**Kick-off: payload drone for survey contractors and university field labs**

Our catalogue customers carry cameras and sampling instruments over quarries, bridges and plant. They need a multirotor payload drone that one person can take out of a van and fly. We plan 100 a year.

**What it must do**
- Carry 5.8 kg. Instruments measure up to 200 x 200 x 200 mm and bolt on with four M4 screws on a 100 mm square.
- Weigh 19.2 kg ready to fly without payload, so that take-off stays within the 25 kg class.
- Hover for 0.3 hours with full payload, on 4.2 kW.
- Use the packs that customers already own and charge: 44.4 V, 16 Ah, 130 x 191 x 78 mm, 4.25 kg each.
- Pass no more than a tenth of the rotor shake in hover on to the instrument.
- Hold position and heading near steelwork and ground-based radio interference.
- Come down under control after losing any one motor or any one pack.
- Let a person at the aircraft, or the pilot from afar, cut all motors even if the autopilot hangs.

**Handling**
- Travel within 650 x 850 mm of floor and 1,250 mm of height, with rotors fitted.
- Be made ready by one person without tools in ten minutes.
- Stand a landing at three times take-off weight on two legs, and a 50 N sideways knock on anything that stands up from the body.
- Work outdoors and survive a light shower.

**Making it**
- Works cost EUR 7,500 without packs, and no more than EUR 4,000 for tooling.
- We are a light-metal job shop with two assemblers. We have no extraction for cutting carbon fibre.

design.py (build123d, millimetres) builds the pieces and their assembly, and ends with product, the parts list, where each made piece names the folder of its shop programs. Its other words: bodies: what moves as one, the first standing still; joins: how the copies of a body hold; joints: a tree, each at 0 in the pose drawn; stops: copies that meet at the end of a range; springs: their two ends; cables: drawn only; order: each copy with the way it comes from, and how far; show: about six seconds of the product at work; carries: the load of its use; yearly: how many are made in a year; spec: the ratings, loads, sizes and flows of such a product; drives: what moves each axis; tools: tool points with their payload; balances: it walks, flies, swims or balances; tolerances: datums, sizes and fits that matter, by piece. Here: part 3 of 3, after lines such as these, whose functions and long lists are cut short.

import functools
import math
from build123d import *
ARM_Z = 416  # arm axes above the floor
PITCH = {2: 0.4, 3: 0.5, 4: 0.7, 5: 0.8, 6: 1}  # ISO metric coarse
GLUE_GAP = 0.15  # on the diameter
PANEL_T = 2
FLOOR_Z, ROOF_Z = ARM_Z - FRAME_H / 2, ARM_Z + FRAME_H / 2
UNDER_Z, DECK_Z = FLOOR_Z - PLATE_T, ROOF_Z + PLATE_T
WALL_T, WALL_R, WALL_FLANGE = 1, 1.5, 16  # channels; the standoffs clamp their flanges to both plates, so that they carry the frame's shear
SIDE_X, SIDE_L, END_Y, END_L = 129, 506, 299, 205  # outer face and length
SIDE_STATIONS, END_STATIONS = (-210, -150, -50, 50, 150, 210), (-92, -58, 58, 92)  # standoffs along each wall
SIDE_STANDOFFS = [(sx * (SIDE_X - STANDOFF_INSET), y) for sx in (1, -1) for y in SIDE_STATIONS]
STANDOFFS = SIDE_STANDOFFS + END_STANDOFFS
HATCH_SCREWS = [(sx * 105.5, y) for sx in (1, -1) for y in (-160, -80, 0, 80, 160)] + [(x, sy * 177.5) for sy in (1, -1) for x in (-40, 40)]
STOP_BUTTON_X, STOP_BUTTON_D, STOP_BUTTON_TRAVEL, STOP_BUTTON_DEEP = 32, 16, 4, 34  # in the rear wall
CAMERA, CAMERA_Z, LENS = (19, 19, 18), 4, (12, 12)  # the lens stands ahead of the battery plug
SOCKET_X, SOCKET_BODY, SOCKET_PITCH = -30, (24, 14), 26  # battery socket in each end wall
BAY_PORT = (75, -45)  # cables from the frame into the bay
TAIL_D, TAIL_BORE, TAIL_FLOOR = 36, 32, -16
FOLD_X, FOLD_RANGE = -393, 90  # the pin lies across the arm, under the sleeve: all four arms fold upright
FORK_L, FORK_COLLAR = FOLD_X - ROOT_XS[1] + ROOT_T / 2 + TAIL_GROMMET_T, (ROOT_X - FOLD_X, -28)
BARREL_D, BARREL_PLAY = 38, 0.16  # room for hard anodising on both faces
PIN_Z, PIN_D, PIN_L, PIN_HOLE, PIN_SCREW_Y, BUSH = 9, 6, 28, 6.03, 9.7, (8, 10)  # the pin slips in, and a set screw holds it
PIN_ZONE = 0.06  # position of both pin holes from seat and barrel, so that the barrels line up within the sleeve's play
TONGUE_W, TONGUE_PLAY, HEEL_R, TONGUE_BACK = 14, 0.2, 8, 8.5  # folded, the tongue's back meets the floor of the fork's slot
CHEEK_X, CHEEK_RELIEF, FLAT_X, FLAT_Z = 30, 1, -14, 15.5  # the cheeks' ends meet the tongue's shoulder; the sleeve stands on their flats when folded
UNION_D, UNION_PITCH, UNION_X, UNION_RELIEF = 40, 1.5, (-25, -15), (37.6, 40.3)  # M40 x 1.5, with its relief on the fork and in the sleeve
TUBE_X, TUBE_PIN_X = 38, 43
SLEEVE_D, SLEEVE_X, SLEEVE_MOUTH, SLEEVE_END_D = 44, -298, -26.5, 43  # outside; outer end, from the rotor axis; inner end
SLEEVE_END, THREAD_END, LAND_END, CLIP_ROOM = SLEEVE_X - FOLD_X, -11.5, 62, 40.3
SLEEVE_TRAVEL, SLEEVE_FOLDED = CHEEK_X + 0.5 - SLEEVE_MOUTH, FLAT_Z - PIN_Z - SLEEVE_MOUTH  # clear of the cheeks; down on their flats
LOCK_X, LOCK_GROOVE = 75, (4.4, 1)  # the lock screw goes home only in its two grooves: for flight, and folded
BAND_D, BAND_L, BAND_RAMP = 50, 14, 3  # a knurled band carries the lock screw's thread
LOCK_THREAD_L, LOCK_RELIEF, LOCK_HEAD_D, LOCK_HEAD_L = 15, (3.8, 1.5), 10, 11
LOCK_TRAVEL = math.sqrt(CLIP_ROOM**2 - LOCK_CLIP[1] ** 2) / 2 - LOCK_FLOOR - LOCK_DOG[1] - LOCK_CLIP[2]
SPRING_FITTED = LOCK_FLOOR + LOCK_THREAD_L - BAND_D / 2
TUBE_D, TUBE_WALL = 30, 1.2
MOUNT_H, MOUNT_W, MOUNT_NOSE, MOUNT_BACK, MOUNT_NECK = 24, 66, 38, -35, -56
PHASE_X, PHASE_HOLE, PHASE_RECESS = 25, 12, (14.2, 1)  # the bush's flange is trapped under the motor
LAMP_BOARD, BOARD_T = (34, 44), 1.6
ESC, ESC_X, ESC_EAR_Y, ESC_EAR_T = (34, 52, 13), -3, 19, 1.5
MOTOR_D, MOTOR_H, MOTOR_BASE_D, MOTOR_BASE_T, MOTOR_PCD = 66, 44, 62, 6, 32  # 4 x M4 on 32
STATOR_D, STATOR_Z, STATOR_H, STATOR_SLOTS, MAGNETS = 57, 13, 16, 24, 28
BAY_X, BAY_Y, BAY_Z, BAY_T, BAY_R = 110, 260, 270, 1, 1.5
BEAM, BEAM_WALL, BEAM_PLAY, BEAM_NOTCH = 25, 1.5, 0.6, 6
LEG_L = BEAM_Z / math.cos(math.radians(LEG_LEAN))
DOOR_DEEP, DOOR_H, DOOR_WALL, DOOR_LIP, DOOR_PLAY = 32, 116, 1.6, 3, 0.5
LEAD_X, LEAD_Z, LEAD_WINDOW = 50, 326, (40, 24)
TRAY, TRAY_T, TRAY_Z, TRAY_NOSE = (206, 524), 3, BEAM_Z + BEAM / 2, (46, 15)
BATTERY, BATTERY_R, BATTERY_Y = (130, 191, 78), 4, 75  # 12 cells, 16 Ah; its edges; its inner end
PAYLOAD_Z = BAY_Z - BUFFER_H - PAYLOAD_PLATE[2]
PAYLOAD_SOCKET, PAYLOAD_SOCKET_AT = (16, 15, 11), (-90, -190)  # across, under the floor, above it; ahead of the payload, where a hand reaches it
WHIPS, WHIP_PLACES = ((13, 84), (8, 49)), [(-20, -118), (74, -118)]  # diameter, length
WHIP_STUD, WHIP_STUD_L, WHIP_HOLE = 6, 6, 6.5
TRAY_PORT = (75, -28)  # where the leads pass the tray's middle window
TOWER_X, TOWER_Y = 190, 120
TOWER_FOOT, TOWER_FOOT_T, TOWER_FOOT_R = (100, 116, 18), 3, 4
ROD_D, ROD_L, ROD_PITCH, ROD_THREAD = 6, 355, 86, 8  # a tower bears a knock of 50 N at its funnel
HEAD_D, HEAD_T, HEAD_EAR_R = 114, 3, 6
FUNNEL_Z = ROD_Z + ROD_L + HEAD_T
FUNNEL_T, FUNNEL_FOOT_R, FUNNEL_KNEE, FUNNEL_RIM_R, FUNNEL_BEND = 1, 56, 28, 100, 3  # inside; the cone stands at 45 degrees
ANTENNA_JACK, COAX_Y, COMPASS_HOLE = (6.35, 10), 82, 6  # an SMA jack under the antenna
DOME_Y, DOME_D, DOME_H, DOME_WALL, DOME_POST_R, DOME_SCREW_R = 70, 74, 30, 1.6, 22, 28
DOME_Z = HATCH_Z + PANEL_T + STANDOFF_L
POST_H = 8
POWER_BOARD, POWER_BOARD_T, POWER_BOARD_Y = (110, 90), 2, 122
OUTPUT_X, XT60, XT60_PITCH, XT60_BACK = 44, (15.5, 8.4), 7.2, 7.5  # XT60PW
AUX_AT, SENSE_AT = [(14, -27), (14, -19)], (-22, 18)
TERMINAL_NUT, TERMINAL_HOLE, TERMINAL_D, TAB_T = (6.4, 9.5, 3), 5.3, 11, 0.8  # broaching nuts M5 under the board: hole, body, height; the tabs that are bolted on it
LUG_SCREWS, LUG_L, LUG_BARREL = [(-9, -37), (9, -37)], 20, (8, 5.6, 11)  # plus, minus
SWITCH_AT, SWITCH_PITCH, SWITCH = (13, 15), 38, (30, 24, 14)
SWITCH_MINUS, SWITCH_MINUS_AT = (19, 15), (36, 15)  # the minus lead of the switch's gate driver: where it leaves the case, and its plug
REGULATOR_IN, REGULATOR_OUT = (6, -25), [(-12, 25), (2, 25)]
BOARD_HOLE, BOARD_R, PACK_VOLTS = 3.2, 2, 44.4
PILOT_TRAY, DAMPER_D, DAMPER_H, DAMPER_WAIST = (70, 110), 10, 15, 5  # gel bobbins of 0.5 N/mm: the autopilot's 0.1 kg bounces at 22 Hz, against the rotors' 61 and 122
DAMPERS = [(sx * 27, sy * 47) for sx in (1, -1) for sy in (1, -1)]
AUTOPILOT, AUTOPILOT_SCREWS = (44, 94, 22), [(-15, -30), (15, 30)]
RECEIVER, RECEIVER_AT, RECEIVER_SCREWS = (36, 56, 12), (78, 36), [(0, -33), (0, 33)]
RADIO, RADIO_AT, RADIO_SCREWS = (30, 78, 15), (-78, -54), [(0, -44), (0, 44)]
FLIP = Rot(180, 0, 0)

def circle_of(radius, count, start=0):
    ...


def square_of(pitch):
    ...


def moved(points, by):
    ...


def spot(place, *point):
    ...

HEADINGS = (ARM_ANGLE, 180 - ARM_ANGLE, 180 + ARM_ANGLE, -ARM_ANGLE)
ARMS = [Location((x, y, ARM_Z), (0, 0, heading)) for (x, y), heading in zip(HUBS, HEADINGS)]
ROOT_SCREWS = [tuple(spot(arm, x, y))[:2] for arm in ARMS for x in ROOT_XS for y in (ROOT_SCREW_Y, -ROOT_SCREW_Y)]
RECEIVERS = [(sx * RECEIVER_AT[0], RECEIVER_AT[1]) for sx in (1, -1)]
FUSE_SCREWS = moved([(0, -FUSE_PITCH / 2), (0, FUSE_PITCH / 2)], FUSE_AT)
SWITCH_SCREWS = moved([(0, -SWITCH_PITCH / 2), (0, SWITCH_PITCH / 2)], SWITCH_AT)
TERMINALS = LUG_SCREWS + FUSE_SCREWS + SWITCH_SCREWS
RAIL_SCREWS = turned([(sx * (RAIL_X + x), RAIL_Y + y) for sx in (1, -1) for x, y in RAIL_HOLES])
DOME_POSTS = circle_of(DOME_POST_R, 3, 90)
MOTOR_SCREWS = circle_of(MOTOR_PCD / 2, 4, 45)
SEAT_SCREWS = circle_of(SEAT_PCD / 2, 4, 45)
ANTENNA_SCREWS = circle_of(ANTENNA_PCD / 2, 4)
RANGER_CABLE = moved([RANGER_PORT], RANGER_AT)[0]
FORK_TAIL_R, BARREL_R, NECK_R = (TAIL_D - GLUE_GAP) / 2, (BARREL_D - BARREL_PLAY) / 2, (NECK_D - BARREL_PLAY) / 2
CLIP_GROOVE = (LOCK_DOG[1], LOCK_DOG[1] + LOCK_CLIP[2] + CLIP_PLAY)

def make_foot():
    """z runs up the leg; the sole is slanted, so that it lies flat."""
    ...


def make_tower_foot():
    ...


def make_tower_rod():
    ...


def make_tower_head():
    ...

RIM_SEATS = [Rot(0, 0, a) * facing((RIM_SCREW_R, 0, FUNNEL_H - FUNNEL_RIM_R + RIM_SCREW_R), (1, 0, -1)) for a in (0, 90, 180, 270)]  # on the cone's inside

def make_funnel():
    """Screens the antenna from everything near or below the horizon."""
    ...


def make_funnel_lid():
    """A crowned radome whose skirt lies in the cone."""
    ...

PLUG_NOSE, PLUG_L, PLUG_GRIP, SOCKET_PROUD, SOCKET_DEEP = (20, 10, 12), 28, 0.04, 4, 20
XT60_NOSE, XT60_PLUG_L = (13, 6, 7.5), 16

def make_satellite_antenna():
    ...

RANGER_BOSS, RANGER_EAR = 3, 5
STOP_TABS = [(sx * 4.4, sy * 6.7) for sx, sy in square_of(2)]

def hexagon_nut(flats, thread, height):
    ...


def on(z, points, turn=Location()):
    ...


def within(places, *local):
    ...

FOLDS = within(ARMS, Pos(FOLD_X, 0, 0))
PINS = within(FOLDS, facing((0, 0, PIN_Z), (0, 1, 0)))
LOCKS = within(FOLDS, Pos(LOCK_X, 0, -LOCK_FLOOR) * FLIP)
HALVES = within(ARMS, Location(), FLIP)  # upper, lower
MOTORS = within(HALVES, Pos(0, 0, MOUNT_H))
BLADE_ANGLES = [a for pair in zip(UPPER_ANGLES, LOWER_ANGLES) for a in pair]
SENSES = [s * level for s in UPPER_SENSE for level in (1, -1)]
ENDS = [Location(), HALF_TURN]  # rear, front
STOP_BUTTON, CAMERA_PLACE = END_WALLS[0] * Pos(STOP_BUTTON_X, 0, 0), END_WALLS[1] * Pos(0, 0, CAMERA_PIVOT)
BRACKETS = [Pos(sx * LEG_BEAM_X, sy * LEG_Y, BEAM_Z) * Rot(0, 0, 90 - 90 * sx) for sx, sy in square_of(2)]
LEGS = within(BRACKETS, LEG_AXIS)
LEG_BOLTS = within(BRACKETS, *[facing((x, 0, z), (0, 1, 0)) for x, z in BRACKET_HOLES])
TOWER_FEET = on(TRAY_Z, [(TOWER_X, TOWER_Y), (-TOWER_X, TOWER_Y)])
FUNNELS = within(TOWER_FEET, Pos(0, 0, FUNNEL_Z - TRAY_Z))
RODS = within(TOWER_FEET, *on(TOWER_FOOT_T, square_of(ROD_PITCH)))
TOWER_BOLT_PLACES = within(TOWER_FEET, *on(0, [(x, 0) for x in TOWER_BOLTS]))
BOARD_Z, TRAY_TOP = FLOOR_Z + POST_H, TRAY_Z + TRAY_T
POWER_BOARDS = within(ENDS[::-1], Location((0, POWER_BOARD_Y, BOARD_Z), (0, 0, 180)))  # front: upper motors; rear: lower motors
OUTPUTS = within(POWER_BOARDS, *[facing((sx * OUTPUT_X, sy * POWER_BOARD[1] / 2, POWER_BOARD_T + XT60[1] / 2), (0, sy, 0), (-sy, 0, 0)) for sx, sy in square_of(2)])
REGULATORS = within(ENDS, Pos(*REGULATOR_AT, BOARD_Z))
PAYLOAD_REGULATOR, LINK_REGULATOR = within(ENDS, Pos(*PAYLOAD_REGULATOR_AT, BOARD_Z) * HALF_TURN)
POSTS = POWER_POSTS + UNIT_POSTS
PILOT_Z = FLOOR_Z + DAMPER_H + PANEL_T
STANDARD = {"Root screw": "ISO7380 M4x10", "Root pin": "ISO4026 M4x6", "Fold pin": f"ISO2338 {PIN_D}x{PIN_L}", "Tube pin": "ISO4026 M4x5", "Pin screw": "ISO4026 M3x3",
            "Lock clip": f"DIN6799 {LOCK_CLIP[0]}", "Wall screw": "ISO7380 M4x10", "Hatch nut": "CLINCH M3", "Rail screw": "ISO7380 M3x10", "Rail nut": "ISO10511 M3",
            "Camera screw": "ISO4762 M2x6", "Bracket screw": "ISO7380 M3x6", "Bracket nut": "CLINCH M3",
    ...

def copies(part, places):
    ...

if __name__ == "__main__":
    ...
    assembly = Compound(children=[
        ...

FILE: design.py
        *copies(make_foot(), within(LEGS, Pos(0, 0, -LEG_L))),  # Foot
        *copies("Leg bolt", within(LEG_BOLTS, Pos(0, 0, BEAM / 2))),  # Leg bolt
        *copies(hexagon_nut(7, 4, 3.2), within(LEG_BOLTS, Pos(0, 0, -BEAM / 2) * FLIP)),  # Leg nut

        *copies(make_tower_foot(), TOWER_FEET),  # Tower foot
        *copies("Tower bolt", within(TOWER_BOLT_PLACES, Pos(0, 0, -BEAM) * FLIP)),  # Tower bolt
        *copies("Tower nut", within(TOWER_BOLT_PLACES, Pos(0, 0, TOWER_FOOT_T))),  # Tower nut
        *copies(make_tower_rod(), RODS),  # Tower rod
        *copies("Rod screw", within(RODS, Pos(0, 0, -TOWER_FOOT_T) * FLIP) + within(RODS, Pos(0, 0, ROD_L + HEAD_T))),  # Rod screw
        *copies(make_tower_head(), within(FUNNELS, Pos(0, 0, -HEAD_T))),  # Tower head
        *copies(make_funnel(), FUNNELS),  # Funnel
        *copies(make_satellite_antenna(), within(FUNNELS, Pos(0, 0, FUNNEL_T))),  # Satellite antenna
        *copies("Antenna screw", within(FUNNELS, *on(-HEAD_T, ANTENNA_SCREWS, FLIP))),  # Antenna screw
        *copies(make_funnel_lid(), FUNNELS),  # Funnel lid
        *copies("Rim screw", within(within(FUNNELS, *RIM_SEATS), Pos(0, 0, FUNNEL_T))),  # Rim screw
    ])


# ================================================================ the product
def one(piece, *numbers):
    return [f"{piece}-{n}" for n in numbers]


def every(piece, count):
    return one(piece, *range(1, count + 1))


def share(k, **counts):
    """The copies that belong to arm, motor, leg or tower k, counted from 0."""
    return [name for piece, n in counts.items() for name in one(piece.replace("_", " "), *range(k * n + 1, (k + 1) * n + 1))]


def made(material, finish):
    return {"material": material, "finish": finish}


def bought(name, material, finish, grams, threads=(), **more):
    return {"bought": name, "material": material, "finish": finish, "grams": grams, **({"threads": list(threads)} if threads else {}), **more}


def female(d, points, start, end, pitch=None):
    return [{"male": False, "d": d, "pitch": pitch or PITCH[d], "from": [x, y, start], "to": [x, y, end]} for x, y in points]


def male(d, points, start, end, pitch=None):
    return [{**thread, "male": True} for thread in female(d, points, start, end, pitch)]


def along_x(d, pitch, start, end, outside):
    return [{"male": outside, "d": d, "pitch": pitch, "from": [start, 0, 0], "to": [end, 0, 0]}]


LAMINATE, MACHINED = made("phenolic laminate", "black plastic"), made("aluminium 6061-T6", "black anodised")
SHEET, PRINTED = made("aluminium 5052-H32", "black anodised"), made("PA12", "black plastic")
MADE = {
    **dict.fromkeys(("Hatch", "Autopilot tray", "Dome base", "Battery tray"), LAMINATE),
    **dict.fromkeys(("Lower plate", "Top plate", "Standoff", "Root block", "Fold tongue", "Arm tube", "Pod collar", "Mount half", "Rotor disc", "Leg beam", "Tower beam", "Battery stop",
                     "Payload plate", "Leg bracket", "Tower head", "Crush sleeve"), MACHINED),
    **dict.fromkeys(("Leg ferrule", "Leg tube", "Tower rod"), made("aluminium 7075-T6", "black anodised")),
    **dict.fromkeys(("Side wall", "End wall", "Rear wall", "Bay", "Tower foot", "Funnel"), SHEET),
    **dict.fromkeys(("Dome", "Pod cover", "Camera bracket", "Bay door", "Funnel lid"), PRINTED),
    **dict.fromkeys(("Tail grommet", "Foot"), made("rubber EPDM", "black rubber")),
    **dict.fromkeys(("Power board", "Avionics regulator", "Payload regulator", "Link regulator", "Lamp board"), made("FR4", "green plastic")),
    "Lamp window": made("acrylic", "clear"),
    "Battery rail": made("PVC", "black plastic"),
    **dict.fromkeys(("Hatch gasket", "Stop pad"), made("foam", "black foam")),
    "Lock spring": made("stainless steel 304", "stainless steel"),
    "Fold fork": {**MACHINED, "threads": along_x(UNION_D, UNION_PITCH, *UNION_X, outside=True)},
    "Lock sleeve": {**MACHINED, "threads": female(5, [(LOCK_X, 0)], -BAND_D / 2, -CLIP_ROOM / 2) + along_x(UNION_D, UNION_PITCH, SLEEVE_MOUTH, THREAD_END - 2 * UNION_PITCH, outside=False)},
    "Lock screw": {**made("stainless steel 303", "blackened steel"), "threads": male(5, [(0, 0)], CLIP_GROOVE[1], LOCK_THREAD_L - LOCK_RELIEF[1])},
}
AXIS = [(0, 0)]
MOTOR = "brushless outrunner motor 5716, 160 KV, 12S, 52 A"
MOUNT = "two-part anti-vibration mount 16 mm for M4, silicone 30 Shore A, 13 N/mm, with sleeve and snubbing washer"
STOP_UNIT = "emergency stop button 16 mm, 30 mm head, twist release, 2 NC"
BOUGHT = {
    **{piece: {"bought": name, "finish": "brass" if name.startswith("INSERT") else "blackened steel"} for piece, name in STANDARD.items()},
    "Fold pin": {"bought": STANDARD["Fold pin"], "finish": "stainless steel"},
    "Fold bush": bought("wrapped composite bush 6 x 8 x 10", "mild steel strip with sintered bronze and PTFE lining", "tin-plated steel", 1.65),
    "Anticlockwise rotor": bought("carbon propeller 24 x 8.4 inch, anticlockwise, balanced, solid laminate hub", "carbon-epoxy laminate", "black plastic", 65),
    "Clockwise rotor": bought("carbon propeller 24 x 8.4 inch, clockwise, balanced, solid laminate hub", "carbon-epoxy laminate", "black plastic", 65),
    "Motor base": bought(MOTOR, "aluminium 7075", "black anodised", 45, female(4, MOTOR_SCREWS, 0, MOTOR_BASE_T)),
    "Motor stator": bought(MOTOR, "copper on silicon steel", "copper", 125),
    "Motor bearing": bought(MOTOR, "bearing steel", "steel", 5),
    "Motor magnets": bought(MOTOR, "steel and neodymium magnets", "blackened steel", 62),
    "Motor bell": bought(MOTOR, "aluminium and steel", "black anodised", 35, female(3, SEAT_SCREWS, MOTOR_H, MOTOR_H - 7.5)),
    "Speed controller": bought("brushless speed controller 60 A, 100 A peak, 12S, potted", "aluminium", "dark grey anodised", 42),
    "Battery": bought("lithium polymer battery pack 12S, 44.4 V, 16 Ah, 15 C, with protection board and thermistor", "lithium polymer", "dark grey plastic", 4250),
    "Battery strap": bought("two-part webbing strap 25 x 500 with cam buckle and end bars", "webbing", "black fabric", 22, flexible=True),
    "Battery socket": bought("anti-spark panel socket, 2 poles, 200 A, with brass M3 inserts", "PA6", "black plastic", 22, female(3, [(0, s * SOCKET_PITCH / 2) for s in (1, -1)], 0, -4)),
    "Battery plug": bought("anti-spark plug, angled, 2 poles, 200 A", "PA6", "black plastic", 24),
    "Motor socket": bought("XT60PW board socket, 60 A", "PA6", "yellow plastic", 4),
    "Motor plug": bought("XT60 plug, 60 A", "PA6", "yellow plastic", 4),
    "Autopilot": bought("autopilot 5 V 3 W with gyroscopes, accelerometers, barometer and 14 outputs", "aluminium", "orange anodised", 75, female(3, AUTOPILOT_SCREWS, 0, 6)),
    "Satellite receiver": bought("satellite receiver, dual band, 5 V 1 W", "aluminium", "grey anodised", 38),
    "Satellite antenna": bought("active satellite patch antenna, dual band, 80 mm, with SMA jack and brass M3 inserts", "ASA", "white plastic", 110, female(3, ANTENNA_SCREWS, 0, 6)),
    "Compass": bought("compass module 5 V, self-adhesive", "ABS", "dark grey plastic", 8),
    "Radio": bought("radio modem 2.4 GHz, 12 V 8 W, with two supply inlets, two stop relays and two coaxial jacks", "aluminium", "grey anodised", 70),
    "Long whip": bought("whip antenna 2.4 GHz 3 dBi, M6 stud, with coaxial lead", "TPE", "black plastic", 14, male(WHIP_STUD, AXIS, 0, WHIP_STUD_L)),
    "Short whip": bought("stub antenna 2.4 GHz 2 dBi, M6 stud, with coaxial lead", "TPE", "black plastic", 6, male(WHIP_STUD, AXIS, 0, WHIP_STUD_L)),
    "Whip nut": {"bought": "ISO4035 M6", "finish": "blackened steel"},
    "Range finder": bought("laser range finder 5 V 1 W, 100 m", "ABS", "black plastic", 60),
    "Camera": bought("pilot's camera 19 mm, 12 V 2 W, with M2 side threads", "aluminium", "black anodised", 14,
                     [thread for s in (1, -1) for thread in along_x(2, PITCH[2], s * CAMERA[0] / 2, s * (CAMERA[0] / 2 - 4.5), outside=False)]),
    "Stop button": bought(STOP_UNIT, "PA6", "black plastic", 5, male(STOP_BUTTON_D, AXIS, -9.5, -0.5, 1)),
    "Stop button head": bought(STOP_UNIT, "PA6", "red plastic", 6),
    "Stop button nut": bought(STOP_UNIT, "PA6", "grey plastic", 1.5, female(STOP_BUTTON_D, AXIS, -5.9, -2, 1)),
    "Stop button contacts": bought(STOP_UNIT, "PA6", "grey plastic", 5),
    "Arming button": bought("panel push button 12 mm, momentary, 2 A, sealed", "stainless steel 304", "blackened steel", 6, male(12, AXIS, 0, -10, 0.75)),
    "Payload socket": bought("circular panel socket 12 mm, 6 poles, 5 A", "brass", "black chrome", 13, male(12, AXIS, 0, -10, 0.75)),
    "Panel nut": bought("panel nut M12 x 0.75", "brass", "blackened steel", 1.4, female(12, AXIS, 0, 3, 0.75)),
    "Main fuse": bought("bolt-down fuse 200 A 58 V, MIDI, holes 30 apart", "copper and PA6", "grey plastic", 4),
    "Drive switch": bought("bolt-down solid-state battery switch 60 V 200 A, with precharge and minus lead, off while its enable loop is open", "copper and epoxy", "black plastic", 35),
    "Cable lug": bought("crimp cable lug M5 for 16 mm2", "copper", "tin-plated steel", 4),
    "Fuse nut": bought("broaching nut M5 for circuit boards, knurled", "steel", "tin-plated steel", 1.4, female(5, AXIS, TERMINAL_NUT[2], -1.5)),
    "Hatch spacer": bought("aluminium distance ring 3.2 x 6 x 2", "aluminium", "black anodised", 0.1),
    "Leg nut": {"bought": "ISO4032 M4", "finish": "blackened steel"},
    "Nose washer": {"bought": "ISO7089 M3", "finish": "blackened steel"},
    "Phase bush": bought("nylon flanged cable bush for a 12 mm hole, bore 9", "PA6", "black plastic", 0.3),
    "Board post": bought("aluminium pillar 6 x 8, tapped M3 through", "aluminium", "plain aluminium", 0.5, female(3, AXIS, 0, POST_H)),
    "Tray post": bought("aluminium round spacer M4 x 25, threaded, outside 8", "aluminium", "plain aluminium", 2.6, female(4, AXIS, 0, BEAM)),
    "Damper": bought("waisted anti-vibration bobbin 10 x 15 M3, female-female, silicone gel, 0.5 N/mm", "silicone", "black rubber", 2, female(3, AXIS, 0, 5) + female(3, AXIS, DAMPER_H, DAMPER_H - 5)),
    "Buffer": bought(MOUNT, "silicone", "black rubber", 3.2),
    "Buffer ring": bought(MOUNT, "silicone", "black rubber", 2.9),
    "Buffer sleeve": bought(MOUNT, "aluminium", "plain aluminium", 1.3),
    "Buffer washer": bought(MOUNT, "steel", "blackened steel", 1.5),
    "Door screw": bought("knurled thumb screw M3 x 6, with collar and locking patch, head 12 x 7.5", "stainless steel 303", "blackened steel", 3.5, male(3, AXIS, 0, -6)),
    "Small grommet": bought("rubber grommet for an 8 mm hole, 8 x 3, 2 mm panel", "rubber", "black rubber", 0.4, flexible=True),
    **dict.fromkeys(("Wall grommet", "Belly grommet"), bought("rubber grommet for an 8 mm hole, 8 x 3, 1 mm panel", "rubber", "black rubber", 0.4, flexible=True)),
    "Large grommet": bought("rubber grommet for a 16 mm hole, 16 x 12, 1.5 mm panel", "rubber", "black rubber", 1.4, flexible=True),
}

X, Y, Z = Vector(1, 0, 0), Vector(0, 1, 0), Vector(0, 0, 1)
OUTWARD = [spot(arm, 1, 0, 0) - arm.position for arm in ARMS]
ROTOR_NAMES = [f"{level} rotor {a + 1}" for a in range(4) for level in ("upper", "lower")]
ROTOR_COPIES = [f"{'Anticlockwise' if sense > 0 else 'Clockwise'} rotor-{m // 2 + 1}" for m, sense in enumerate(SENSES)]
ALONG_ARM = [((HEADINGS[m // 2] - angle) * sense + 90) % 180 - 90 for m, (angle, sense) in enumerate(zip(BLADE_ANGLES, SENSES))]  # blades lined up for folding
ACROSS = [Z.cross(out) for out in OUTWARD]
UNLOCKED, UNSCREWED, RESTING = 360 * LOCK_TRAVEL / PITCH[5], 360 * SLEEVE_TRAVEL / UNION_PITCH, 360 * SLEEVE_FOLDED / UNION_PITCH

bodies, joints, stops, joins, springs = {"frame": []}, [], [], [], []

for a in range(4):
    n = a + 1
    bodies[f"arm {n}"] = share(a, Fold_tongue=1, Fold_bush=1, Arm_tube=1, Tube_pin=1, Pod_collar=1, Mount_half=2, Clamp_screw=2, Nose_screw=2, Nose_washer=2, Pod_pin=2,
                               Phase_bush=2, Speed_controller=2, Controller_screw=4, Lamp_board=1, Pod_cover=1, Lamp_window=1, Cover_screw=2, Motor_base=2, Motor_stator=2, Motor_bearing=4, Motor_screw=8)
    bodies[f"sleeve {n}"] = share(a, Lock_sleeve=1, Lock_spring=1)
    bodies[f"lock {n}"] = share(a, Lock_screw=1, Lock_clip=1)
    lined_up = {ROTOR_NAMES[m]: ALONG_ARM[m] for m in (2 * a, 2 * a + 1)}
    joints += [
        {"name": f"fold {n}", "type": "hinge", "on": "frame", "moves": f"arm {n}", "at": PINS[a].position, "axis": -ACROSS[a], "range": [0, FOLD_RANGE],
         "after": {f"lock {n}": UNLOCKED, f"sleeve {n}": UNSCREWED, **lined_up}, "holds_by": [f"Lock sleeve-{n}", f"Fold fork-{n}"]},
        {"name": f"sleeve {n}", "type": "screw", "on": f"arm {n}", "moves": f"sleeve {n}", "at": FOLDS[a].position, "axis": OUTWARD[a], "pitch": UNION_PITCH, "range": [0, UNSCREWED],
         "after": {f"lock {n}": UNLOCKED}, "holds_by": [f"Lock screw-{n}", f"Fold tongue-{n}"], "comes_out": True},
        {"name": f"lock {n}", "type": "screw", "on": f"sleeve {n}", "moves": f"lock {n}", "at": LOCKS[a].position, "axis": -Z, "pitch": PITCH[5], "range": [0, UNLOCKED]}]
    springs.append({"copy": f"Lock spring-{n}", "from": [f"sleeve {n}", spot(FOLDS[a], LOCK_X, 0, -BAND_D / 2)], "to": [f"lock {n}", spot(FOLDS[a], LOCK_X, 0, -BAND_D / 2 - SPRING_FITTED)]})
    stops += [{"joint": f"fold {n}", "at": at, "between": [f"Fold tongue-{n}", f"Fold fork-{n}"]} for at in (0, FOLD_RANGE)]
    stops += [{"joint": f"sleeve {n}", "at": 0, "between": [f"Lock sleeve-{n}", f"Fold tongue-{n}"]}, {"joint": f"lock {n}", "at": 0, "between": [f"Lock screw-{n}", f"Fold tongue-{n}"]},
              {"joint": f"lock {n}", "at": UNLOCKED, "between": [f"Lock clip-{n}", f"Lock sleeve-{n}"]}]
    joins += [[block, f"Fold fork-{n}", "glue"] for block in share(a, Root_block=2)] + [[half, f"Pod collar-{n}", "clamp"] for half in share(a, Mount_half=2)]
    joins += [[f"{first}-{n}", f"{second}-{n}", how] for first, second, how in (
        ("Fold bush", "Fold tongue", "press"), ("Tail grommet", "Fold fork", "press"), ("Tail grommet", "Fold fork", "glue"), ("Arm tube", "Fold tongue", "glue"), ("Pod collar", "Arm tube", "glue"),
        ("Lamp window", "Pod cover", "glue"), ("Leg tube", "Leg ferrule", "glue"), ("Foot", "Leg tube", "press"), ("Foot", "Leg tube", "glue"))]
for m, name in enumerate(ROTOR_NAMES):
    bodies[name] = share(m, Motor_magnets=1, Motor_bell=1, Rotor_disc=1, Rotor_screw=4) + [ROTOR_COPIES[m]]
    joints.append({"name": name, "type": "hinge", "on": f"arm {m // 2 + 1}", "moves": name, "at": MOTORS[m].position, "axis": Z * SENSES[m]})
    # Motor and battery plugs hold by their sprung contacts and pull out by hand
    joins += [[f"Motor socket-{m + 1}", f"Power board-{m // 4 + 1}", "solder"], [f"Motor plug-{m + 1}", f"Motor socket-{m + 1}", "press"]]
for e in range(2):
    joins += [[nut, f"Power board-{e + 1}", "press"] for nut in share(e, Fuse_nut=len(TERMINALS))] + [[f"Belly nut-{e + 1}", "Bay-1", "press"], [f"Bracket nut-{e + 1}", "End wall-1", "press"]]
    joins += [[f"Battery plug-{e + 1}", f"Battery socket-{e + 1}", "press"], [f"Battery strap-{e + 1}", f"Battery-{e + 1}", "tie"]]
    joins += [[insert, f"Bay door-{e + 1}", "press"] for insert in share(e, Door_insert=2)] + [[pad, f"Battery stop-{e + 1}", "glue"] for pad in share(e, Stop_pad=2)]
joins += [[nut, "Top plate-1", "press"] for nut in every("Hatch nut", len(HATCH_SCREWS))] + [["Compass-1", "Dome base-1", "glue"], ["Hatch gasket-1", "Top plate-1", "glue"]]
bodies["stop"] = ["Stop button head-1"]
joints.append({"name": "stop", "type": "slide", "on": "frame", "moves": "stop", "at": STOP_BUTTON.position, "axis": -Y, "range": [0, STOP_BUTTON_TRAVEL]})


def put(names, way=None, travel=20):
    names = [names] if isinstance(names, str) else names
    return {"put": names, **({"from": way, "travel": travel} if way else {})}


def group(name, steps, way, travel):
    return [{"group": name, "steps": steps}, put(f"@{name}", way, travel)]


def drive_steps(m):
    out = -Z if m % 2 else Z
    return group(f"drive {m + 1}", [
        put(share(m, Mount_half=1)), put(share(m, Phase_bush=1), out), put(share(m, Motor_base=1, Motor_stator=1, Motor_bearing=2, Motor_magnets=1, Motor_bell=1), out),
        put(share(m, Motor_screw=4), -out, 35), put(share(m, Speed_controller=1), -out, 30), put(share(m, Controller_screw=2), -out, 30)], out, 30)


def arm_steps(a):
    out, own = OUTWARD[a], lambda **counts: share(a, **counts)
    steps = [put(own(Fold_tongue=1)), put(own(Fold_bush=1), ACROSS[a]), put(own(Fold_fork=1), -out, 45), put(own(Fold_pin=1), ACROSS[a], 40), put(own(Pin_screw=1), Z, 10),
             put(own(Arm_tube=1), out, 85), put(own(Tube_pin=1), Z, 10), put(own(Lock_sleeve=1), out, 400), put(own(Lock_spring=1), -Z, 12), put(own(Lock_screw=1), -Z), put(own(Lock_clip=1), out, 45),
             put(own(Pod_collar=1), out, 60), put(own(Root_block=2)[0], -out, 85), put(own(Root_block=2)[1], -out), put(own(Root_pin=2), Z, 10),
             *drive_steps(2 * a), put(own(Nose_washer=2), -Z), *drive_steps(2 * a + 1),
             put(share(2 * a, Clamp_screw=1, Nose_screw=1, Pod_pin=1), Z, 35), put(share(2 * a + 1, Clamp_screw=1, Nose_screw=1, Pod_pin=1), -Z, 35),
             put(own(Lamp_board=1), out), put(own(Pod_cover=1), out), put(own(Lamp_window=1), out), put(own(Cover_screw=2), out), put(own(Tail_grommet=1), -out)]
    return group(f"arm {a + 1}", steps, Z, 60)


def leg_steps(k):
    down, across = spot(LEGS[k], 0, 0, -1) - LEGS[k].position, spot(BRACKETS[k], 0, 1, 0) - BRACKETS[k].position
    leg = [put(share(k, Leg_ferrule=1)), put(share(k, Leg_tube=1), down, 30), put(share(k, Foot=1), down, 25)]
    return [put(share(k, Leg_bracket=1), spot(BRACKETS[k], 1, 0, 0) - BRACKETS[k].position, 45), *group(f"leg {k + 1}", leg, down, 35),
            put(share(k, Leg_bolt=3), across, 40), put(share(k, Leg_nut=3), -across, 10)]


def tower_steps(t):
    rods = share(t, Rod_screw=4)
    seats = within([FUNNELS[t]], *RIM_SEATS)
    steps = [put(share(t, Tower_foot=1)), put(share(t, Tower_rod=4), Z), put(rods, -Z), put(share(t, Tower_head=1), Z), put(share(t + 2, Rod_screw=4), Z, 12),
             put(share(t, Funnel=1), Z), put(share(t, Satellite_antenna=1), Z, 80),
             put(share(t, Antenna_screw=4), -Z), put(share(t, Funnel_lid=1), Z),
             *(put(screw, spot(seat, 0, 0, 1) - seat.position, 12) for screw, seat in zip(share(t, Rim_screw=4), seats))]
    return [*group(f"tower {t + 1}", steps, X if t == 0 else -X, 110), put(share(t, Tower_bolt=2), -Z, 40), put(share(t, Tower_nut=2), Z, 12)]


def end_wall_steps(e):
    out, wall = (Y, -Y)[e], ("Rear wall-1", "End wall-1")[e]
    buttons = [put("Arming button-1", out, 25), put("Panel nut-1", -out, 25), put(["Stop button-1", "Stop button head-1"], out), put("Stop button nut-1", -out), put("Stop button contacts-1", -out)]
    camera = [put(every("Bracket nut", 2), -out), put("Wall grommet-3", out),
              *group("camera", [put("Camera bracket-1"), put("Camera-1", out), put("Camera screw-1", X), put("Camera screw-2", -X)], out, 20), put(every("Bracket screw", 2), out, 35)]
    standoffs = every("Standoff", len(STANDOFFS))[len(SIDE_STANDOFFS):][e * len(END_STATIONS):][:len(END_STATIONS)]
    steps = [put(wall), put(standoffs, -out), put(share(e, Battery_socket=1), -out), put(share(e, Socket_screw=2), out), *(buttons, camera)[e]]
    return [*group(f"end wall {e + 1}", steps, out, 50), put(share(e, Wall_screw=len(END_STATIONS)), -Z)]


def side_wall_steps(s):
    out = (X, -X)[s]
    return group(f"side wall {s + 1}", [put(share(s, Side_wall=1)), put(share(s, Standoff=len(SIDE_STATIONS)), -out), put(share(s, Wall_grommet=1), out)], Z, 60)


def terminal_screws(b, points):
    return one("Fuse screw", *(b * len(TERMINALS) + TERMINALS.index(point) + 1 for point in points))


def battery_steps(e):
    out, screws = (Y, -Y)[e], share(e, Door_screw=2)
    inserts, right = share(e, Door_insert=2), (X, -X)[e]
    door = [put(share(e, Bay_door=1)), put(inserts[0], right, 10), put(inserts[1], -right, 10)]
    return [put(share(e, Battery=1), out, 240), *group(f"door {e + 1}", door, out, 50),
            put(screws[0], right, 12), put(screws[1], -right, 12), put(share(e, Battery_plug=1), out)]


order = [
    put("Lower plate-1"), put("Large grommet-1", Z), put(every("Board post", len(POSTS)) + every("Damper", 4), Z), put(every("Floor screw", len(POSTS + DAMPERS)), -Z),
    *(step for b in range(2) for step in group(f"power board {b + 1}", [
        put(share(b, Power_board=1)), put(share(b, Fuse_nut=len(TERMINALS)), -Z), put(share(b, Motor_socket=4, Main_fuse=1, Drive_switch=1), Z),
        put(terminal_screws(b, FUSE_SCREWS + SWITCH_SCREWS), Z)], Z, 30)),
    put(every("Avionics regulator", 2) + every("Satellite receiver", 2) + ["Payload regulator-1", "Link regulator-1", "Radio-1"], Z), put(every("Board screw", len(POSTS)), Z),
    *group("autopilot", [put("Autopilot tray-1"), put("Autopilot-1", Z), put(one("Autopilot screw", 5, 6), -Z)], Z, 30), put(every("Autopilot screw", 4), Z, 30),
    *(step for a in range(4) for step in arm_steps(a)), put(every("Root screw", len(ROOT_SCREWS)), -Z),
    *(put(f"Motor plug-{k + 1}", spot(place, 0, 0, 1) - place.position, 10) for k, place in enumerate(OUTPUTS)),
    *group("bay", [
        put("Bay-1"), put(every("Belly nut", 2), Z), put("Belly grommet-1", Z), put("Payload socket-1", -Z), put("Panel nut-2", Z),
        put(["Long whip-1", "Short whip-1"], -Z), put(every("Whip nut", 2), Z, 130),
        put(every("Leg beam", 2) + ["Tower beam-1"], X, 345), put(every("Crush sleeve", 10), Z, 130), put(every("Tray post", 4), Z, 130),
        *group("tray", [put("Battery tray-1"), put(every("Battery rail", 4), Z), put(every("Rail screw", len(RAIL_SCREWS)), Z), put(every("Rail nut", len(RAIL_SCREWS)), -Z),
                        {"put": every("Battery strap", 2), "in_place": "threaded"}], Z, 110),
        put(every("Beam bolt", 6), -Z, 40), put(every("Beam nut", 6), Z, 100), put(every("Battery stop", 2), Z, 100), put(every("Tray screw", 4), Z, 100),
        put(share(0, Stop_pad=2), Y), put(share(1, Stop_pad=2), -Y),
        put("Range finder-1", -Z), put(every("Belly screw", 2), -Z, 35),
        *group("payload mount", [put("Payload plate-1"), put(every("Buffer", 4), -Z), put(every("Buffer sleeve", 4), Z, 40), put(every("Buffer ring", 4), Z)], -Z, 20),
        put(every("Buffer washer", 4), -Z), put(every("Buffer bolt", 4), -Z, 50)], -Z, 40),
    *side_wall_steps(0), *side_wall_steps(1), put(every("Bay screw", len(SIDE_STANDOFFS)), -Z),
    *(step for k in range(4) for step in leg_steps(k)),
    *end_wall_steps(0), *end_wall_steps(1), put(every("Cable lug", 4), Z, 40), put(terminal_screws(0, LUG_SCREWS) + terminal_screws(1, LUG_SCREWS), Z, 40),
    *group("top", [put("Top plate-1"), put(every("Hatch nut", len(HATCH_SCREWS)), -Z)], Z, 30), put(every("Deck screw", len(STANDOFFS + ROOT_SCREWS)), Z),
    put("Hatch gasket-1", Z), put(every("Hatch spacer", len(HATCH_SCREWS)), Z),
    *group("hatch", [put("Hatch-1"), put("Small grommet-1", Z), *group("dome", [
        put("Dome base-1"), put(every("Standoff", len(STANDOFFS + DOME_POSTS))[len(STANDOFFS):], -Z), put(one("Dome post screw", 1, 2, 3), Z), put("Compass-1", Z), put("Dome-1", Z),
        put(every("Dome screw", 3), -Z, 55)], Z, 20), put(one("Dome post screw", 4, 5, 6), -Z)], Z, 30),
    put(every("Hatch screw", len(HATCH_SCREWS)), Z),
    *tower_steps(0), *tower_steps(1),
    *(step for level, way in ((0, Z), (1, -Z)) for step in (
        put(ROTOR_COPIES[level::2], way), put(every("Rotor disc", 8)[level::2], way), put([screw for m in range(level, 8, 2) for screw in share(m, Rotor_screw=4)], way))),
    *battery_steps(0), *battery_steps(1),
]


def cable(d, colour, *corners):
    """A lead along straight runs, with a bend of over three diameters at each corner. A corner is a point on the frame, (body, point), or (body, point, the lead's way there)."""
    corners = [c if isinstance(tuple(c)[0], str) else ("frame", Vector(*c)) for c in corners]
    ways = [(b[1] - a[1]).normalized() for a, b in zip(corners, corners[1:])]
    through = []
    for (owner, point, *way), before, after in zip(corners, [ways[0], *ways], [*ways, ways[-1]]):
        cut = 0 if way else (3.2 * d + 1) * math.tan(math.radians(before.get_angle(after)) / 2)
        through += [(owner, point - before * cut, before), (owner, point + after * cut, after)] if cut > 0.01 else [(owner, point, way[0] if way else after)]
    return {"d": d, "finish": f"{colour} rubber", "through": [[owner, list(point), list(way)] for owner, point, way in through]}


HARNESS_Z = -6  # the bundle's middle, under the tongue
COIL_X, COIL_R, COIL_PITCH, COIL_TURNS = -320, 10, 75, 3  # the harness lies in the tube as a loose coil, which gives 68 mm; folding draws out 24


def along_arm(a, lane, phase, end_x, end_r=COIL_R):
    """Through the grommet in the fork's tail, under the tongue and along the tube, into the pod. lane: the place in the bundle; phase: the angle in the coil."""
    def at(x, y, z, way=(1, 0, 0)):
        return f"arm {a + 1}", spot(ARMS[a], x, y, z), (spot(ARMS[a], *way) - ARMS[a].position).normalized()

    low = (lane[0], lane[1] + HARNESS_Z)
    fixed = [spot(FOLDS[a], x, *place) for x, place in ((-FORK_L - 25, lane), (20 - FORK_L, lane), (TAIL_FLOOR - 15, low), (-HEEL_R, low))]
    coil = [at(COIL_X + k * COIL_PITCH / 4, y, z, (COIL_PITCH / math.tau, -z, y)) for k, (y, z) in enumerate((circle_of(COIL_R, 4, phase) * (COIL_TURNS + 1))[:4 * COIL_TURNS + 1])]
    end = circle_of(end_r, 1, phase)[0]
    return [*fixed, at(FOLD_X + HEEL_R, *low), at(FOLD_X + TUBE_X, *low), *coil, at(MOUNT_NECK, *end), at(end_x, *end)]


# Rails
#   44.4 V (50.4 V full), twice and never joined: each 16 Ah pack -> 6 AWG adapter lead (drawn as one run with the pack's own, and as thin) -> anti-spark plug -> 6 AWG pair on lugs -> its power board: 200 A fuse, shunts, drive switch.
#     Each pack gives 47 A in hover with the payload and 147 A at full throttle. The front one drives the upper motors, the rear one the lower, so that each arm keeps a rotor if one fails.
#     Board -> a 60 A fuse, an XT60 and a 12 AWG pair for each controller (37 A, 50 A peak). Three phase wires from each controller to its motor.
#   The regulators take their feed ahead of the 200 A fuse and the drive switch, each through a 2 A fuse of its own.
#   5 V, 3 A, twice: an avionics regulator on each board -> the autopilot's two inlets, and the lamps of two pods.
#     The autopilot feeds receivers, antennas, compass and range finder.
#   12 V, 3 A: link regulator on the front board -> radio and, through the radio, the camera.
#   12 V, 3 A: payload regulator on the rear board -> payload socket (2 A), and the radio's second inlet, which takes over through a diode if the first fails.
# Signals: a twisted pair from the autopilot to each controller, and a lead to the payload socket; current and voltage from each board;
#   coaxial cable from each antenna to its receiver, and from each whip to the radio.
# The motors have no encoders and no brakes: the controllers time themselves by the idle phase and brake electrically.
# Stop: each drive switch's enable loop runs through one contact of the latching stop button and one stop relay of the radio, so that the button, or the pilot from afar,
#   cuts all eight controllers without the autopilot. The arming button must be pressed anew before they start; pulling both plugs isolates the aircraft.
#   Each switch feeds its gate driver and its loop from its inlet tab, and has a minus lead to its board; the relays close the loops to minus.
# A low-voltage or coaxial lead is drawn as one cable with all its cores and without its small plugs; the braided sleeve of each arm's harness,
#   the ties that hold the leads to posts and tower rods, and the boards' lacquer are left out
cables = []
PLUG_Z = BOARD_Z + POWER_BOARD_T + XT60[1] / 2
PILOT_END, PILOT_SIDE, PILOT_PORT_Z, HIGH_Z = AUTOPILOT[1] / 2, AUTOPILOT[0] / 2, PILOT_Z + 7, ROOF_Z - 8
CONTROLLER_IN, CONTROLLER_OUT, CONTROLLER_Z = ESC_X - ESC[0] / 2, ESC_X + ESC[0] / 2, 10
POLES = ((1, "red"), (-1, "black"))
for m in range(8):
    a, level, (sx, sy) = m // 2, 1 - 2 * (m % 2), square_of(2)[m // 2]
    plug_y = -level * POWER_BOARD_Y + sy * (POWER_BOARD[1] / 2 + XT60_PLUG_L)
    for pole, colour in POLES:
        x, lane_x = sx * OUTPUT_X - sy * pole * XT60_PITCH / 2, sx * 60 - sy * pole * 2.5
        past = [(lane_x, y, HIGH_Z - 3 + 2.5 * level) for y in (plug_y + sy * 55, sy * 170)] if level * sy > 0 else []
        cables.append(cable(4, colour, (x, plug_y, PLUG_Z), (x, plug_y + sy * 12, PLUG_Z), *past,
                            *along_arm(a, (pole * 2, level * 2), level * (90 - 30 * pole), CONTROLLER_IN)))
    x = sx * (14 + 2 * level)
    cables.append(cable(2.2, "white", (x, sy * PILOT_END, PILOT_PORT_Z), (x, sy * (PILOT_END + 10), PILOT_PORT_Z), (x, sy * 85, HIGH_Z), (x, sy * 200, HIGH_Z),
                        *along_arm(a, (level * 4.4, 0), level * 90, CONTROLLER_IN)))
    cables += [cable(2.8, "black", *((f"arm {a + 1}", spot(HALVES[m], x, y, z)) for x, z in ((CONTROLLER_OUT, CONTROLLER_Z), (PHASE_X, CONTROLLER_Z), (PHASE_X, MOUNT_H + STATOR_Z - 3.5))))
               for y in (-2.85, 0, 2.85)]
for a, (sx, sy) in enumerate(square_of(2)):
    start = spot(REGULATORS[sy > 0], *REGULATOR_OUT[1], BOARD_T)
    cables.append(cable(2, "grey", start, (start.X, start.Y, HIGH_Z - 8), (sx * 30, sy * 205, HIGH_Z - 8), *along_arm(a, (0, -4.3), 180, MOUNT_NOSE, 0)))
for e, end in enumerate(ENDS):  # rear, then front
    board, regulator = POWER_BOARDS[1 - e], REGULATORS[1 - e]
    for pole, colour in POLES:
        x, (lug_x, lug_y) = -SOCKET_X + pole * 6, LUG_SCREWS[pole < 0]
        plug_x, plug_y, pack_x = SOCKET_BODY[0] / 2 + 1 - SOCKET_X, END_Y + PLUG_L - 6 + pole * 3, LEAD_X - pole * 5
        loop = [(pack_x, BATTERY_Y + BATTERY[1], LEAD_Z), (pack_x, BAY_Y + DOOR_DEEP + 22, LEAD_Z), (pack_x + 38, plug_y + 42, LEAD_Z + 26), (pack_x + 40, plug_y + 32, ARM_Z - 22),
                (pack_x + 26, plug_y, ARM_Z), (plug_x, plug_y, ARM_Z)]  # it leaves the plug sideways, out of the camera's view
        cables.append(cable(5.5, "black", *(spot(end, *p) for p in loop)))
        cables.append(cable(6.8, colour, *(spot(end, x, END_Y - WALL_T - SOCKET_DEEP - run, ARM_Z) for run in (0, 15)),
                            *(spot(board, lug_x, lug_y - LUG_L - run, POWER_BOARD_T + LUG_BARREL[0] / 2) for run in (35, 0))))
    aux, inlet, outlet, sense = spot(board, *AUX_AT[0], POWER_BOARD_T), spot(regulator, *REGULATOR_IN, BOARD_T), spot(regulator, *REGULATOR_OUT[0], BOARD_T), spot(board, *SENSE_AT, POWER_BOARD_T)
    cables.append(cable(2.5, "red", aux, (aux.X, aux.Y, HIGH_Z - 8), (inlet.X, inlet.Y, HIGH_Z - 8), inlet))
    cables.append(cable(2.5, "red", outlet, (outlet.X, outlet.Y, PILOT_PORT_Z), spot(end, -45, 36, PILOT_PORT_Z), spot(end, -PILOT_SIDE, 36, PILOT_PORT_Z)))
    cables.append(cable(2, "grey", sense, (sense.X, sense.Y, PILOT_PORT_Z), spot(end, 6, 70, PILOT_PORT_Z), spot(end, 6, PILOT_END, PILOT_PORT_Z)))
for funnel, (x, y), side in zip(FUNNELS, RECEIVERS, (1, -1)):
    rod_x = side * (TOWER_X - ROD_PITCH / 2)
    cables.append(cable(2, "black", spot(funnel, 0, 0, FUNNEL_T - ANTENNA_JACK[1]), spot(funnel, 0, 0, -20), (rod_x, COAX_Y, FUNNEL_Z - 28),
                        (rod_x, COAX_Y, ARM_Z), (x + side * 10, COAX_Y, ARM_Z), (x + side * 10, y + RECEIVER[1] / 2 + 6, BOARD_Z + 8), (x + side * 10, y + RECEIVER[1] / 2, BOARD_Z + 8)))
    cables.append(cable(2, "grey", (x - side * RECEIVER[0] / 2, y, BOARD_Z + 6), (side * 54, y, BOARD_Z + 6), (side * 42, y - 20, PILOT_PORT_Z), (side * PILOT_SIDE, y - 20, PILOT_PORT_Z)))
cables.append(cable(2, "black", (0, DOME_Y, DOME_Z + PANEL_T), (0, DOME_Y, PILOT_PORT_Z), (0, PILOT_END, PILOT_PORT_Z)))
cables.append(cable(2, "grey", (0, END_Y - 18, ARM_Z), (0, 250, ARM_Z), (-4, 200, HIGH_Z + 2), (-4, 85, HIGH_Z + 2), (-6, 60, PILOT_PORT_Z), (-6, PILOT_END, PILOT_PORT_Z)))


def through_floor(k, z):
    """One of five places in the grommet between frame and bay, at a height."""
    return (*moved([*square_of(5), (0, 0)], BAY_PORT)[k], z)


def to_radio(dx, dy):
    """Over the other leads, and down into one of the radio's sockets."""
    return [(RADIO_AT[0] + dx, RADIO_AT[1] + dy, z) for z in (OVER_Z, BOARD_Z + RADIO[2])]


def to_payload_socket(k, dx):
    """Down through the tray's window, and along under it."""
    (x, y), port, z = PAYLOAD_SOCKET_AT, (TRAY_PORT[0] - 12 + dx, TRAY_PORT[1]), TRAY_Z - 6
    return [through_floor(k, BAY_HIGH + 20), (*port, TRAY_TOP + 12), (*port, z), (x + dx, y, z), (x + dx, y, BAY_Z + PAYLOAD_SOCKET[2])]


def to_stop_button(k):
    """Along under the top plate, to one of the stop button's tabs."""
    tab = spot(STOP_BUTTON, *STOP_TABS[k], -STOP_BUTTON_DEEP)
    return [(tab.X, tab.Y - 45, ROOF_Z - 3 - 2 * (k // 2)), tab - 12 * Y, tab]


OVER_Z, BAY_HIGH, BAY_LOW = HIGH_Z - 3, TRAY_TOP + 36, BAY_Z + 15
for board, regulator in zip(POWER_BOARDS, (LINK_REGULATOR, PAYLOAD_REGULATOR)):
    aux, inlet = spot(board, *AUX_AT[1], POWER_BOARD_T), spot(regulator, *REGULATOR_IN, BOARD_T)
    cables.append(cable(2.5, "red", aux, (aux.X, aux.Y, OVER_Z), (inlet.X, inlet.Y, OVER_Z), inlet))
for k, board in enumerate(POWER_BOARDS):
    enable = spot(board, *SWITCH_AT, POWER_BOARD_T + SWITCH[2])
    cables.append(cable(2, "orange", enable, (enable.X, enable.Y, ROOF_Z - 3), *([(-30, -50, ROOF_Z - 3)] if k == 0 else []), *to_stop_button(k)))
    minus, plug = spot(board, *SWITCH_MINUS, POWER_BOARD_T + SWITCH[2]), spot(board, *SWITCH_MINUS_AT, POWER_BOARD_T)
    cables.append(cable(2, "black", minus, (minus.X, minus.Y, OVER_Z), (plug.X, plug.Y, OVER_Z), plug))
outlets, link = [spot(PAYLOAD_REGULATOR, *p, BOARD_T) for p in REGULATOR_OUT], spot(LINK_REGULATOR, *REGULATOR_OUT[0], BOARD_T)
cables += [
    cable(2, "orange", *to_radio(-8, 30)[::-1], *to_stop_button(3)),
    cable(2, "orange", *to_radio(-8, 14)[::-1], *to_stop_button(2)),
    cable(2.5, "red", link, (link.X, link.Y, OVER_Z), *to_radio(-8, -30)),
    cable(2.5, "red", outlets[0], (outlets[0].X, outlets[0].Y, OVER_Z), through_floor(0, OVER_Z), *to_payload_socket(0, 1.5)),
    cable(2.5, "red", outlets[1], (outlets[1].X, outlets[1].Y, OVER_Z), (52, 64, OVER_Z), (52, -40, OVER_Z), *to_radio(8, 14)),
    cable(2, "grey", (PILOT_SIDE, -26, PILOT_PORT_Z), (40, -26, PILOT_PORT_Z), through_floor(1, PILOT_PORT_Z), *to_payload_socket(1, -1.5)),
    cable(2, "grey", (-PILOT_SIDE, -26, PILOT_PORT_Z), (-32, -26, PILOT_PORT_Z), (-50, -24, OVER_Z), *to_radio(8, 30)),
    cable(2, "yellow", (0, -END_Y - CAMERA_Z, ARM_Z), (0, -250, ARM_Z), (-20, -200, OVER_Z + 6), (-68, -120, OVER_Z + 6), *to_radio(8, -30)),
    cable(2, "grey", (PILOT_SIDE, -20, PILOT_PORT_Z), (40, -20, PILOT_PORT_Z), through_floor(4, PILOT_PORT_Z), through_floor(4, BAY_HIGH - 8), (RANGER_CABLE[0], 0, BAY_HIGH - 8),
          (*RANGER_CABLE, BAY_HIGH - 8), (*RANGER_CABLE, BAY_Z - RANGER_BOSS)),
]
for k, (x, y), dx in zip((2, 3), WHIP_PLACES, (-1.5, 1.5)):
    port = (TRAY_PORT[0] + dx, TRAY_PORT[1])
    cables.append(cable(1.8, "brown", (x, y, BAY_Z + WHIP_STUD_L), (x, y, BAY_LOW), (*port, BAY_LOW), (*port, TRAY_TOP + 12), through_floor(k, UNDER_Z - 12), through_floor(k, OVER_Z),
                        *to_radio(0, -4 - 4 * dx)))


def all_arms(joint, value):
    return {f"{joint} {n}": value for n in range(1, 5)}


def spun(turns):
    return {name: 360 * turns for name in ROTOR_NAMES}


def fold_half_tolerances(barrel_x, hole_y, bond):
    """Fork or tongue: the pin hole is placed from the face where the two meet, and from the barrel. bond: a point on the tail or in the socket."""
    seat, barrel = [CHEEK_X, BARREL_R - 2, 0], [barrel_x, BARREL_R, 0]
    return {"general": "ISO 2768-mK", "datums": [seat, barrel, bond], "features": [{"at": barrel, "size": "h8"}, {"at": [0, hole_y, PIN_Z], "size": "H7", "position": PIN_ZONE}]}


# 160 rpm a volt is 0.06 N m an ampere: 2 N m at 34 A, 3 N m at 50 A; 5,200 rpm are 78 % of the idle speed at 41.5 V.
# The aircraft hovers with its payload, 270 N, at 3,650 rpm and 1.15 N m on 4.2 kW; at 5,200 rpm and 2.3 N m the eight rotors lift 550 N on 12.2 kW.
product = {
    "name": "Coaxial eight-rotor payload drone",
    "yearly": 100,
    "pieces": {**{piece: {"folder": piece.lower().replace(" ", "_"), **entry} for piece, entry in MADE.items()}, **BOUGHT},
    "bodies": bodies,
    "joins": joins,
    "joints": joints,
    "stops": stops,
    "springs": springs,
    "tolerances": {"Fold fork": fold_half_tolerances(CHEEK_X / 2, -PIN_SCREW_Y, [-FORK_L / 2, FORK_TAIL_R, 0]),
                   "Fold tongue": fold_half_tolerances(TUBE_PIN_X, 0, [LOCK_X, (TUBE_D + GLUE_GAP) / 2, 0]),
                   "Lock sleeve": {"general": "ISO 2768-mK", "features": [{"at": [CHEEK_X, BARREL_D / 2, 0], "size": "H8"}]}},
    "drives": [{"joint": name, "by": share(m, Motor_stator=1, Motor_magnets=1), "rated": 2, "peak": 3, "speed": 5200 * 6, "brake": False} for m, name in enumerate(ROTOR_NAMES)],
    "tools": [{"on": "Payload plate-1", "at": [0, 0, PAYLOAD_Z], "payload_kg": 5.8}],
    "balances": True,
    "carries": [{"on": ["Payload plate-1"], "newtons": 57}],
    "cables": cables,
    "order": order,
    "show": [
        {"light": True, "seconds": 0.3},
        {"move": spun(1), "seconds": 0.8},
        {"move": spun(9), "seconds": 2.4, "steady": True},
        {"move": {**{name: 360 * 10 + angle for name, angle in zip(ROTOR_NAMES, ALONG_ARM)}, "stop": STOP_BUTTON_TRAVEL, **all_arms("lock", UNLOCKED)}, "seconds": 0.8},
        {"move": all_arms("sleeve", UNSCREWED), "seconds": 0.7},
        {"move": all_arms("fold", FOLD_RANGE), "seconds": 1.4},
        {"move": all_arms("sleeve", RESTING), "seconds": 0.5},
        {"move": all_arms("lock", 0), "seconds": 0.3},
    ],
    # In aluminium this one takes off at 27.7 kg with its full payload
    "spec": {"grams": 19200, "volts": PACK_VOLTS, "watts": 4200, "run_hours": 0.3, "mates": [["Payload plate-1", "VESA 100"]],
             "loads": [{"on": "Mount half-1", "newtons": 137, "way": Z, "at": ARMS[0].position}]},  # an arm's full thrust
}
